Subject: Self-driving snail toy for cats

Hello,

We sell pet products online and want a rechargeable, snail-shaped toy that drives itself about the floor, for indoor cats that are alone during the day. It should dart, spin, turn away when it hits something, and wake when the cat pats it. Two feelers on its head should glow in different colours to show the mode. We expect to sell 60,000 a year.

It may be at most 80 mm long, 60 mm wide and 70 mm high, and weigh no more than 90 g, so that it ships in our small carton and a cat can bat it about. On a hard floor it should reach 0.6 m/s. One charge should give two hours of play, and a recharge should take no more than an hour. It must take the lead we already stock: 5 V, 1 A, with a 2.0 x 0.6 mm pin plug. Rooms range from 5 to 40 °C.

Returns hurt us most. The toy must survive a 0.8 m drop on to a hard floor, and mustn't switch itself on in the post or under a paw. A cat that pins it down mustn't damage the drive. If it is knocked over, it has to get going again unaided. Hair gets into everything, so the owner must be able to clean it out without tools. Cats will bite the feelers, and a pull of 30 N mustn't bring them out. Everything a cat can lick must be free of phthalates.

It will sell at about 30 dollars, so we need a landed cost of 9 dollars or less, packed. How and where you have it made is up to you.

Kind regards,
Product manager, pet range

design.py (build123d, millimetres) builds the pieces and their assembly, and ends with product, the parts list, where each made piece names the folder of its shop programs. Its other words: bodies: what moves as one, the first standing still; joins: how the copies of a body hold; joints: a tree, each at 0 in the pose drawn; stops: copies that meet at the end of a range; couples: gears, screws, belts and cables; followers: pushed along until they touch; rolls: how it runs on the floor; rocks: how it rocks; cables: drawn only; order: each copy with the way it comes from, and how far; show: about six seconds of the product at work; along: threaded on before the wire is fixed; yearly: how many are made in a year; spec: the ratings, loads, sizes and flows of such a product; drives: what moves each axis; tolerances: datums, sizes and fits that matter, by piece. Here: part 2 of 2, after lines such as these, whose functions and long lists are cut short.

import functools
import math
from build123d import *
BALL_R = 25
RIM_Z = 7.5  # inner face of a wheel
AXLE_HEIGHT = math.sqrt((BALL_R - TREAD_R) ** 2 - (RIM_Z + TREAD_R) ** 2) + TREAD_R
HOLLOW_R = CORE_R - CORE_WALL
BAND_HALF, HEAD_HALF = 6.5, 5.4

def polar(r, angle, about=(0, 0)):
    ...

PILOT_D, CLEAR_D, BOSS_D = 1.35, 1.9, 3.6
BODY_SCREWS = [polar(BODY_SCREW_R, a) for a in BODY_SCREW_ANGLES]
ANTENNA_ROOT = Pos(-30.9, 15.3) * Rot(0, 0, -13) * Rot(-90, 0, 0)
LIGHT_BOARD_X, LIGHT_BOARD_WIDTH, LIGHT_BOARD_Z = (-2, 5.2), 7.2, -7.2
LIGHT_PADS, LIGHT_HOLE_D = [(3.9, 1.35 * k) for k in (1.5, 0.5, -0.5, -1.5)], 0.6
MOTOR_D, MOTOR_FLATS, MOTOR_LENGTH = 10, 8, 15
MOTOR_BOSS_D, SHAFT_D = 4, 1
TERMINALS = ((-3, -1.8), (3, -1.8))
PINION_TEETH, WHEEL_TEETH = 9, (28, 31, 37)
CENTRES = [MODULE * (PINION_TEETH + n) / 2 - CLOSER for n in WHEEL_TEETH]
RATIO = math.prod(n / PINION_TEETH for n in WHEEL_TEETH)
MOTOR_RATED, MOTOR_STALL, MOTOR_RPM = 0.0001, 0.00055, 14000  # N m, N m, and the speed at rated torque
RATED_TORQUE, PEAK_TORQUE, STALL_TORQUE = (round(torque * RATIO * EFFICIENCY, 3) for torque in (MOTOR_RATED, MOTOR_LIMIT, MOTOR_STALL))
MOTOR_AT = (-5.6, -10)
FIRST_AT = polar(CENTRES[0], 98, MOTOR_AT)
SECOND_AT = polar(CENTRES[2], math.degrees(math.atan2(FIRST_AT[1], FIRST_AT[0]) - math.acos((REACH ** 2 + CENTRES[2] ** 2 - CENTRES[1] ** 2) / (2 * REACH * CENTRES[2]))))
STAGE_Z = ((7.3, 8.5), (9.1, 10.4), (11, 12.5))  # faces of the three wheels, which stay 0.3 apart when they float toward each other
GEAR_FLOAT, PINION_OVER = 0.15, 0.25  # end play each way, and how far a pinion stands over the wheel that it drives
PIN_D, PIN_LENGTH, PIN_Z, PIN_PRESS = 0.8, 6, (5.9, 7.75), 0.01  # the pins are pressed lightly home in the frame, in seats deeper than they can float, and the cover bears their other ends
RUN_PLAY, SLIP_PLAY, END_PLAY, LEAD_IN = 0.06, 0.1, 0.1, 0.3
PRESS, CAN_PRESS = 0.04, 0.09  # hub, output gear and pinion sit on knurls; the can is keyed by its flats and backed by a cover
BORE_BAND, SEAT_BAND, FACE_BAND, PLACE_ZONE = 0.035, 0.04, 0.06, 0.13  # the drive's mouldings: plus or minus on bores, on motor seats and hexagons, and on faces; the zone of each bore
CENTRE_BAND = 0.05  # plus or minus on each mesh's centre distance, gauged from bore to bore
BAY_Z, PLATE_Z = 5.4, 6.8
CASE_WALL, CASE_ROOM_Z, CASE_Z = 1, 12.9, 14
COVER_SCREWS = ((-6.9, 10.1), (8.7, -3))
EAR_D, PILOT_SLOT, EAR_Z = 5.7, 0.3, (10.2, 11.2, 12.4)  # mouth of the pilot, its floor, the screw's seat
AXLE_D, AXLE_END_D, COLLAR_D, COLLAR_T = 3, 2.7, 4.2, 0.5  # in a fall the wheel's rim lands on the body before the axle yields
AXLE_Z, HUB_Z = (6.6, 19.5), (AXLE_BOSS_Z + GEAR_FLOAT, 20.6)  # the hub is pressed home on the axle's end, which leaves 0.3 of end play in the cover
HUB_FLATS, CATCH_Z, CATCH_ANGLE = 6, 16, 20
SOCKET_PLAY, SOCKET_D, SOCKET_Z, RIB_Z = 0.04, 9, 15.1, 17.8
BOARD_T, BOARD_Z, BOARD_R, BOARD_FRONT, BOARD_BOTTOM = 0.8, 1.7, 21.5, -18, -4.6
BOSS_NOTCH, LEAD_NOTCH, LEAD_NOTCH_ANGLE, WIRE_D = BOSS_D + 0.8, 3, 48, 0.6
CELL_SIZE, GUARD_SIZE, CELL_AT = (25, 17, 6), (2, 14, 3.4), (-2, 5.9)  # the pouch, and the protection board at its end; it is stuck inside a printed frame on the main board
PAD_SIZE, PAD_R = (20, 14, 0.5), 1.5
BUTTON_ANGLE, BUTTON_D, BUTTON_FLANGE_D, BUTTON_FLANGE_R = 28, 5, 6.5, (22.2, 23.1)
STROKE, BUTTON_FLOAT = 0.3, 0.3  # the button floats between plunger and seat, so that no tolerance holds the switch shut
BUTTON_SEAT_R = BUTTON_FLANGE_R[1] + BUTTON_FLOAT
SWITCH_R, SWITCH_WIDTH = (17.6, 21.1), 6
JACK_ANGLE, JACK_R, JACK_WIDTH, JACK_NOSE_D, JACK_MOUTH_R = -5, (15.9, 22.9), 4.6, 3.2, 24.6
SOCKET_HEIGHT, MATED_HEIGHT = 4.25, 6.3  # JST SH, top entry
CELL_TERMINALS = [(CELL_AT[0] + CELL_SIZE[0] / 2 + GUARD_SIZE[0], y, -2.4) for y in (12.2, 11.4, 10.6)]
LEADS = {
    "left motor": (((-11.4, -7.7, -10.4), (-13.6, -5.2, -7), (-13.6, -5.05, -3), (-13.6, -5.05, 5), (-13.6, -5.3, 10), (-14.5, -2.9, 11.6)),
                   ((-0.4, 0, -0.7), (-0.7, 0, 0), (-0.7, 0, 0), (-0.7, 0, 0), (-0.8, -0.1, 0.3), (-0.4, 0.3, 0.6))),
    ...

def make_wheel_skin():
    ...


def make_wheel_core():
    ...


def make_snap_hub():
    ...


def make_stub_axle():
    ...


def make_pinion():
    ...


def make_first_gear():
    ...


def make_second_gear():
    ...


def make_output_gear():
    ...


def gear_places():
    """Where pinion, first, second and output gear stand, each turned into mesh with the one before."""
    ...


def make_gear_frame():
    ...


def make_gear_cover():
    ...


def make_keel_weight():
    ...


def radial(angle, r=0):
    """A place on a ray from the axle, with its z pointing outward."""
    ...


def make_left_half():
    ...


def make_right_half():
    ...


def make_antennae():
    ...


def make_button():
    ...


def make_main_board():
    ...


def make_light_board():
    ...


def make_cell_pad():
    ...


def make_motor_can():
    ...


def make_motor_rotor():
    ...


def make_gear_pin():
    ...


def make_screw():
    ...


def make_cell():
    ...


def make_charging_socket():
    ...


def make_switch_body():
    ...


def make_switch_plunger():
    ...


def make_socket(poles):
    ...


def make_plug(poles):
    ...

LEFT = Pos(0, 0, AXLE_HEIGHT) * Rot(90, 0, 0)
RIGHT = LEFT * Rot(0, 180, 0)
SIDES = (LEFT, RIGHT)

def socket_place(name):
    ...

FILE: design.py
def spot(place, *point):
    return [round(v, 3) for v in (place * Pos(*point)).position]


def way(place, *direction):
    return [round(a - b, 4) for a, b in zip((place * Pos(*direction)).position, place.position)]


def harness(socket, colours, starts, heading):
    """Wires that leave their terminals along heading, run side by side along their lead's route, and drop into its plug."""
    place, cables = socket_place(socket), []
    for k, (colour, start) in enumerate(zip(colours, starts)):
        lane = k - (len(colours) - 1) / 2
        pole = (place * Pos(lane, 0.2, MATED_HEIGHT)).position
        points = [Vector(start), *(Vector(p) + Vector(s) * lane for p, s in zip(*LEADS[socket])), pole]
        ways = [Vector(heading), *((b - p).normalized() + (p - a).normalized() for a, p, b in zip(points, points[1:], points[2:])), Vector(0, 0, -1)]
        cables.append({"d": WIRE_D, "finish": f"{colour} plastic", "through": [["body", spot(LEFT, *p), way(LEFT, *w.normalized())] for p, w in zip(points, ways)]})
    return cables


def terminals(side):
    """The solder tags of the left (1) or the right (-1) motor."""
    return sorted(((side * (MOTOR_AT[0] + x), MOTOR_AT[1] + y, side * (BAY_Z - MOTOR_LENGTH - 0.9)) for x, y in TERMINALS), key=lambda p: abs(p[0]))


def drive_steps(n):
    """Pins and gears of the left (1) or the right (2) side, then the cover, into which axle, output gear and hub are pressed on the bench."""
    out = [0, 2 * n - 3, 0]
    put = lambda travel, *copies: {"put": list(copies), "from": out, "travel": travel}
    return [put(8, f"Gear pin-{2 * n - 1}", f"Gear pin-{2 * n}"), put(10, f"First gear-{n}"), put(10, f"Second gear-{n}"),
            {"group": f"axle {n}", "steps": [{"put": [f"Stub axle-{n}"]}, {"put": [f"Output gear-{n}"], "from": [0, -out[1], 0], "travel": 9},
                                             put(14, f"Gear cover-{n}"), put(8, f"Snap hub-{n}")]},
            put(16, f"@axle {n}"), put(10, f"Cover screw-{2 * n - 1}", f"Cover screw-{2 * n}")]


def motor_steps(n):
    out = [0, 2 * n - 3, 0]
    return [{"group": f"motor {n}", "steps": [{"put": [f"Motor can-{n}", f"Motor rotor-{n}"]}, {"put": [f"Pinion-{n}"], "from": out, "travel": 5}]},
            {"put": [f"@motor {n}"], "from": [0, -out[1], 0], "travel": 22}]


def wheel_steps(n):
    out = [0, 2 * n - 3, 0]
    return [{"group": f"wheel {n}", "steps": [{"put": [f"Wheel core-{n}"]}, {"put": [f"Wheel skin-{n}"], "from": out, "travel": 20}]},
            {"put": [f"@wheel {n}"], "from": out, "travel": 18}]


if __name__ == "__main__":
    pinion_at, first_at, second_at, output_at = gear_places()
    motor_at = Pos(*MOTOR_AT, BAY_Z)
    skin, core, hub, axle, cover = make_wheel_skin(), make_wheel_core(), make_snap_hub(), make_stub_axle(), make_gear_cover()
    pinion, first, second, output = make_pinion(), make_first_gear(), make_second_gear(), make_output_gear()
    can, rotor, pin, screw = make_motor_can(), make_motor_rotor(), make_gear_pin(), make_screw()
    motor_socket, motor_plug = make_socket(2), make_plug(2)
    assembly = Compound(children=[
        LEFT * make_right_half(),  # Right body half-1
        LEFT * make_left_half(),  # Left body half-1
        LEFT * ANTENNA_ROOT * make_antennae(),  # Antennae-1
        LEFT * radial(BUTTON_ANGLE) * make_button(),  # Button-1
        *[side * skin for side in SIDES],  # Wheel skin
        *[side * core for side in SIDES],  # Wheel core
        *[side * hub for side in SIDES],  # Snap hub
        *[side * axle for side in SIDES],  # Stub axle
        LEFT * make_gear_frame(),  # Gear frame-1
        *[side * cover for side in SIDES],  # Gear cover
        *[side * motor_at * can for side in SIDES],  # Motor can
        *[side * motor_at * rotor for side in SIDES],  # Motor rotor
        *[side * pinion_at * pinion for side in SIDES],  # Pinion
        *[side * first_at * first for side in SIDES],  # First gear
        *[side * second_at * second for side in SIDES],  # Second gear
        *[side * output_at * output for side in SIDES],  # Output gear
        *[side * Pos(*at, z) * pin for side in SIDES for at, z in zip((FIRST_AT, SECOND_AT), PIN_Z)],  # Gear pin
        *[side * Pos(*at, EAR_Z[2]) * screw for side in SIDES for at in COVER_SCREWS],  # Cover screw
        *[LEFT * Pos(*at, BAND_HALF) * screw for at in BODY_SCREWS],  # Body screw
        LEFT * make_keel_weight(),  # Keel weight-1
        LEFT * Pos(0, 0, BOARD_Z) * make_main_board(),  # Main board-1
        LEFT * Pos(*CELL_AT, BOARD_Z - PAD_SIZE[2]) * make_cell_pad(),  # Cell pad-1
        LEFT * Pos(*CELL_AT, BOARD_Z - PAD_SIZE[2]) * make_cell(),  # Cell-1
        LEFT * radial(JACK_ANGLE) * make_charging_socket(),  # Charging socket-1
        LEFT * radial(BUTTON_ANGLE) * make_switch_body(),  # Switch body-1
        LEFT * radial(BUTTON_ANGLE) * make_switch_plunger(),  # Switch plunger-1
        *[LEFT * socket_place(name) * motor_socket for name in ("left motor", "right motor")],  # Motor socket
        *[LEFT * socket_place(name) * motor_plug for name in ("left motor", "right motor")],  # Motor plug
        LEFT * socket_place("cell") * make_socket(3),  # Cell socket-1
        LEFT * socket_place("cell") * make_plug(3),  # Cell plug-1
        LEFT * socket_place("light") * make_socket(4),  # Light socket-1
        LEFT * socket_place("light") * make_plug(4),  # Light plug-1
        LEFT * ANTENNA_ROOT * Pos(0, 0, LIGHT_BOARD_Z) * make_light_board(),  # Light board-1
    ])

NAMED_SIDES = ((1, "left", LEFT), (2, "right", RIGHT))
FROM_LEFT, FROM_RIGHT = [0, -1, 0], [0, 1, 0]
MOTOR = "M20 brushed DC motor 10 x 8 x 15, 3.7 V, 17000 rpm, 0.55 mN m stall, with knurled shaft and 100 nF suppressor"
SWITCH = "tactile switch 6 x 3.5, side push, 3.5 N, with return dome"
SKIN_GRADE = "soft toy grade, Shore A 75, with a phthalate-free polymeric plasticiser that doesn't attack ABS"
ANTENNA_GRADE = "translucent toy grade, Shore A 90"
CENTRES_NOTE = f"centre distances of each train, from bore to bore: {', '.join(f'{c:.2f}' for c in CENTRES)}, each plus or minus {CENTRE_BAND}"
HEXAGON_NOTE = f"hexagon across its flats: plus or minus {SEAT_BAND}"
SOCKET_NOTE = f"hexagon across its flats, and width between the fingers' roots: plus or minus {SEAT_BAND}"
PALE_BLUE, WHITE = "#bccfe8 plastic", "#f1f2f4 plastic"


def held_bore(at, d, z, centred=True, band=BORE_BAND):
    """A precision-moulded bore: its size sets a fit, and its place the centres of a mesh."""
    return {"at": spot(Pos(), at[0] + d / 2, at[1], z), "size": [-band, band], **({"position": PLACE_ZONE} if centred else {})}


def held_face(at, r, z):
    """A thrust face, which sets an end play."""
    return {"at": spot(Pos(), at[0], at[1] + r, z), "place": FACE_BAND}


def held_flat(across, angle):
    """A flat of the hub or of its socket."""
    return {"at": spot(Pos(), *polar(across / 2, angle), RIB_Z), "place": FACE_BAND}


def limits(seat, bore_d, bore_z, *features):
    """A piece's limits, taken from the face that it seats on and from the bore on its axis."""
    bore_feature = held_bore((0, 0), bore_d, bore_z, centred=False)
    return {"general": "ISO 2768-mK", "datums": [seat, bore_feature["at"]], "features": [bore_feature, *features]}


def frame_limits():
    """Both trains: the bores of motor, pins and axle, the thrust bosses, and the screw bosses that pilot the cover."""
    train = [held_bore(MOTOR_AT, MOTOR_BOSS_D + RUN_PLAY, BAY_Z + 0.5, band=SEAT_BAND),
             *(held_bore(at, PIN_D - PIN_PRESS, z + 0.3) for at, z in zip((FIRST_AT, SECOND_AT), PIN_Z)),
             *(held_face(at, 0.85, low - GEAR_FLOAT) for at, (low, _) in zip((FIRST_AT, SECOND_AT), STAGE_Z)),
             *({"at": [x + BOSS_D / 2, y, EAR_Z[1] - 0.4], "position": PLACE_ZONE} for x, y in COVER_SCREWS)]
    right = [held_bore((0, 0), AXLE_D + RUN_PLAY, PLATE_Z + 0.5), held_face((6.5, 0), 0, PLATE_Z), *train]
    return limits([6.5, 0, PLATE_Z], AXLE_D + RUN_PLAY, PLATE_Z + 0.5, *train, *({**f, "at": spot(Rot(0, 180, 0), *f["at"])} for f in right))


def cover_limits():
    first_top = STAGE_Z[1][1] + PINION_OVER + GEAR_FLOAT
    return limits([6.5, 0, PLATE_Z], AXLE_D + RUN_PLAY, CASE_Z,
                  held_bore(FIRST_AT, PIN_D + RUN_PLAY, first_top + 1), held_bore(SECOND_AT, PIN_D + RUN_PLAY, CASE_Z - 0.4),
                  held_face(FIRST_AT, 1.1, first_top), held_face(SECOND_AT, 1.5, CASE_ROOM_Z))


def made(folder, material, finish):
    return {"folder": folder, "material": material, "finish": finish}


product = {
    "name": "Snail cat toy robot",
    "yearly": 60000,
    "pieces": {
        "Right body half": made("right_half", "ABS", WHITE),
        "Left body half": made("left_half", "ABS", WHITE),
        "Antennae": {**made("antennae", "TPU", "#f0eee2 plastic"), "grade": ANTENNA_GRADE},  # unpigmented and translucent, so that they carry the lamps' light
        "Button": made("button", "ABS", WHITE),
        "Wheel skin": {**made("wheel_skin", "PVC", PALE_BLUE), "grade": SKIN_GRADE},
        "Wheel core": made("wheel_core", "ABS", PALE_BLUE),
        "Snap hub": made("snap_hub", "acetal (POM)", "white plastic"),
        "Stub axle": made("stub_axle", "stainless steel 304", "stainless steel"),
        "Gear frame": made("gear_frame", "acetal (POM)", "#3a3d42 plastic"),
        "Gear cover": made("gear_cover", "acetal (POM)", "#3a3d42 plastic"),
        "Pinion": made("pinion", "PA6", "#e9dfc0 plastic"),
        "First gear": made("first_gear", "acetal (POM)", "white plastic"),
        "Second gear": made("second_gear", "PA6", "#e9dfc0 plastic"),
        "Output gear": made("output_gear", "acetal (POM)", "white plastic"),
        "Keel weight": made("keel_weight", "zinc", "zinc"),
        "Main board": made("main_board", "FR4", "#1d6b3a plastic"),  # the finish of both boards is their solder mask
        "Light board": made("light_board", "FR4", "white plastic"),
        "Cell pad": made("cell_pad", "foam", "black rubber"),
        "Motor can": {"bought": MOTOR, "material": "steel", "finish": "zinc steel", "grams": 3.4},
        "Motor rotor": {"bought": MOTOR, "material": "steel", "finish": "steel", "grams": 1.3},
        "Gear pin": {"bought": "ISO2338 0.8x6"},
        "Cover screw": {"bought": "TAPPING 1.7x6"},
        "Body screw": {"bought": "TAPPING 1.7x6"},
        "Cell": {"bought": "lithium-ion pouch cell 601725, 3.7 V 0.2 Ah, rated for 2 C charge and 3 C discharge, with protection board and 10k thermistor",
                 "material": "aluminium", "finish": "aluminium", "grams": 5},
        "Charging socket": {"bought": "DC socket 2.0 x 0.6, 5 V 1 A, through-hole", "material": "PA6", "finish": "black plastic", "grams": 0.3},
        "Switch body": {"bought": SWITCH, "material": "PA6", "finish": "steel", "grams": 0.2},
        "Switch plunger": {"bought": SWITCH, "material": "PA6", "finish": "black plastic", "grams": 0.02},
        **{f"{use} {part}": {"bought": f"JST SH {part} {code.format(poles)}, 1 A", "material": "PA6", "finish": "ivory plastic", "grams": 0.02 * poles + 0.02}
           for use, poles in (("Motor", 2), ("Cell", 3), ("Light", 4)) for part, code in (("socket", "BM0{}B-SRSS-TB"), ("plug", "SHR-0{}V-S"))},
    },
    "bodies": {
        "body": ["Right body half-1"],
        **{f"{side} {link}": [f"{piece}-{n}" for piece in pieces] for n, side, _ in NAMED_SIDES for link, pieces in (
            ("wheel", ("Stub axle", "Output gear", "Snap hub", "Wheel core", "Wheel skin")), ("second gear", ("Second gear",)),
            ("first gear", ("First gear",)), ("rotor", ("Motor rotor", "Pinion")))},
        "button": ["Button-1"], "plunger": ["Switch plunger-1"],
    },
    "joins": [
        *([f"{a}-{n}", f"{b}-{n}", how] for n in (1, 2) for a, b, how in (
            ("Wheel skin", "Wheel core", "overmould"), ("Wheel core", "Snap hub", "snap"), ("Snap hub", "Stub axle", "press"),
            ("Output gear", "Stub axle", "press"), ("Pinion", "Motor rotor", "press"))),
        *([f"Motor can-{n}", "Gear frame-1", "press"] for n in (1, 2)),
        *([f"Gear pin-{n}", "Gear frame-1", "press"] for n in (1, 2, 3, 4)),
        ["Main board-1", "Gear frame-1", "press"],
        ["Cell pad-1", "Main board-1", "glue"], ["Cell-1", "Cell pad-1", "glue"],  # the pad is double-sided tape
        *([copy, "Main board-1", "solder"] for copy in ("Charging socket-1", "Switch body-1", "Motor socket-1", "Motor socket-2", "Cell socket-1", "Light socket-1")),
        # the plugs hold by a friction lock and go in one way round only; lock, keys, contacts and solder legs aren't drawn
        *([f"{use} plug-{n}", f"{use} socket-{n}", "press"] for use, n in (("Motor", 1), ("Motor", 2), ("Cell", 1), ("Light", 1))),
    ],
    "joints": [
        *({"name": f"{side} {link}", "type": "hinge", "on": "body", "moves": f"{side} {link}", "at": spot(place, *at, z), "axis": FROM_LEFT}
          for _, side, place in NAMED_SIDES for link, at, z in (
              ("wheel", (0, 0), STAGE_Z[2][0]), ("second gear", SECOND_AT, STAGE_Z[1][1]), ("first gear", FIRST_AT, STAGE_Z[0][1]), ("rotor", MOTOR_AT, 0))),
        *({"name": name, "type": "slide", "on": "body", "moves": name, "at": spot(LEFT, *polar(r, BUTTON_ANGLE), 0),
           "axis": way(LEFT, *polar(-1, BUTTON_ANGLE), 0), "range": [start, STROKE]} for name, r, start in (("button", BUTTON_SEAT_R, -BUTTON_FLOAT), ("plunger", SWITCH_R[1], 0))),
    ],
    "followers": [{"joint": "plunger", "between": ["Switch plunger-1", "Button-1"], "toward": -1}],  # the switch's dome pushes it back
    "stops": [{"joint": "button", "at": -BUTTON_FLOAT, "between": ["Button-1", "Left body half-1"]},
              {"joint": "button", "at": STROKE, "between": ["Button-1", "Switch plunger-1"]},
              {"joint": "plunger", "at": STROKE, "between": ["Switch plunger-1", "Switch body-1"]}],
    "couples": [{"follows": f"{side} {follows}", "drive": f"{side} {drive}", "ratio": -count / PINION_TEETH, "between": [f"{a}-{n}", f"{b}-{n}"]}
                for n, side, _ in NAMED_SIDES for follows, drive, count, a, b in (
                    ("second gear", "wheel", WHEEL_TEETH[2], "Second gear", "Output gear"), ("first gear", "second gear", WHEEL_TEETH[1], "First gear", "Second gear"),
                    ("rotor", "first gear", WHEEL_TEETH[0], "Pinion", "First gear"))],
    # The peak is what the bridge's current limit lets through; the gears bear the motor's full stall. The speed is the motor's at 3.7 V, without the loss in bridge and shunt
    "drives": [{"joint": f"{side} wheel", "by": [f"Motor can-{n}", f"Motor rotor-{n}"], "rated": RATED_TORQUE, "peak": PEAK_TORQUE, "speed": round(6 * MOTOR_RPM / RATIO)}
               for n, side, _ in NAMED_SIDES],
    "rocks": {"axis": FROM_LEFT, "centre": [0, 0, AXLE_HEIGHT], "range": [0, 30]},
    "rolls": {"along": [-1, 0, 0], "wheels": [["left wheel", "Wheel skin-1"], ["right wheel", "Wheel skin-2"]]},
    # Rails:   VIN   5 V, 0.3 A, from the charging socket through a Schottky diode to the charger
    #          VBAT  3.7 V, 0.1 A mean, 0.3 A (1.5 C) with both motors starting, reversing or held, from the cell through the cell lead (plus, thermistor, minus)
    #          +3V3  3.3 V, 30 mA, from the regulator, for controller, accelerometer and lamp
    # Left motor: bridge A of the DRV8847, left motor lead.  Right motor: bridge B, right motor lead.
    # Each bridge returns through a shunt, which sets its current limit and tells the controller of a stall.
    # Blue, red and green lamp: three controller pins and +3V3, light lead through the neck.  Accelerometer: I2C, on the main board.
    # Button: a controller input; held for 3 s, the controller's program, which is not part of this design, puts the bridge to sleep and so cuts both drives.
    "cables": [
        *harness("left motor", ("red", "black"), terminals(1), (-0.4, 1, -0.5)),
        *harness("right motor", ("red", "black"), terminals(-1), (0.4, 1, 0.3)),
        *harness("cell", ("red", "white", "black"), CELL_TERMINALS, (1, 0.6, 0)),
        *harness("light", ("white", "blue", "red", "green"), [(ANTENNA_ROOT * Pos(*at, LIGHT_BOARD_Z)).position for at in LIGHT_PADS], (-0.22, -1, 0)),
    ],
    "order": [  # the gears are greased as they go in; the leads are soldered beforehand, the left motor's is laid in its trough before the main board goes in, and the light's between its pegs and under the frame's ear
        {"put": ["Right body half-1"]},
        {"put": ["Keel weight-1"], "from": FROM_LEFT, "travel": 15},
        {"group": "drive", "steps": [
            {"put": ["Gear frame-1"]}, *motor_steps(1), *motor_steps(2), *drive_steps(1), *drive_steps(2),
            {"group": "board", "steps": [
                {"put": ["Main board-1"]},
                {"put": ["Motor socket-1", "Motor socket-2", "Cell socket-1", "Light socket-1"], "from": FROM_LEFT, "travel": 5},
                {"put": ["Charging socket-1"], "from": FROM_RIGHT, "travel": 5},
                {"put": ["Switch body-1", "Switch plunger-1"], "from": FROM_RIGHT, "travel": 5},
                {"put": ["Cell pad-1"], "from": FROM_RIGHT, "travel": 5},
                {"put": ["Cell-1"], "from": FROM_RIGHT, "travel": 5}]},
            {"put": ["@board"], "from": [0, 0, 1], "travel": 22}]},
        {"put": ["@drive"], "from": FROM_LEFT, "travel": 28},
        {"put": ["Light board-1", "Antennae-1", "Button-1"], "from": FROM_LEFT, "travel": 22},
        {"put": ["Motor plug-1", "Motor plug-2", "Light plug-1"], "from": FROM_LEFT, "travel": 8},
        {"put": ["Cell plug-1"], "from": FROM_LEFT, "travel": 8},
        {"put": ["Left body half-1"], "from": FROM_LEFT, "travel": 25},
        {"put": [f"Body screw-{n}" for n in (1, 2, 3, 4)], "from": FROM_LEFT, "travel": 18},
        *wheel_steps(1), *wheel_steps(2),
    ],
    "show": [
        {"move": {"button": STROKE}, "seconds": 0.3}, {"light": True, "move": {"button": 0}, "seconds": 0.3},
        {"move": {"roll": 150}, "seconds": 1.3},
        {"move": {"rock": 20}, "seconds": 0.4}, {"move": {"rock": 0}, "seconds": 0.4},
        {"move": {"roll": 60}, "seconds": 1},
        {"move": {"rock": 12}, "seconds": 0.3}, {"move": {"rock": 0}, "seconds": 0.3},
        {"move": {"roll": 220}, "seconds": 1.5},
    ],
    "spec": {"size": [None, 2 * BALL_R, 59], "grams": 77, "volts": 3.7, "watts": 0.37, "run_hours": 2, "use": "toy", "celsius": [5, 40], "drop_mm": 800,
             # a cat pulls at a stalk's ball; the soft stalk straightens, so the pull is stated at the root
             "loads": [{"on": "Antennae-1", "newtons": 30, "way": way(LEFT * ANTENNA_ROOT, 0, 0, 1), "at": spot(LEFT * ANTENNA_ROOT, 0, 0, 0)},
                       *({"joint": f"{side} wheel", "newton_metres": STALL_TORQUE} for _, side, _ in NAMED_SIDES)]},
    # With the centre distances at their limits and all play taken up, each mesh stays between 0.04 under and 0.19 over its centres
    "tolerances": {"Gear frame": {**frame_limits(), "note": CENTRES_NOTE}, "Gear cover": {**cover_limits(), "note": CENTRES_NOTE},
                   "Pinion": limits([0, 0.85, STAGE_Z[0][0] - 0.4], SHAFT_D - PRESS, STAGE_Z[0][1]),
                   **{name: limits([0, 2, STAGE_Z[k][0]], PIN_D + RUN_PLAY, STAGE_Z[k][1], held_face((0, 0), 0.8, STAGE_Z[k + 1][1] + PINION_OVER))
                      for k, name in enumerate(("First gear", "Second gear"))},
                   "Output gear": limits([0, 2, STAGE_Z[2][1]], AXLE_D - PRESS, STAGE_Z[2][0] + 0.5),
                   "Snap hub": {**limits([0, 2, HUB_Z[0]], AXLE_END_D - PRESS, RIB_Z, *(held_flat(HUB_FLATS, a) for a in range(30, 360, 60))), "note": HEXAGON_NOTE},
                   "Wheel core": {"general": "ISO 2768-mK", "datums": [[0, HOLLOW_R - 0.6, RIM_Z]],
                                  "features": [held_flat(HUB_FLATS + SOCKET_PLAY, a) for a in (30, 150, 210, 330)], "note": SOCKET_NOTE}},
}
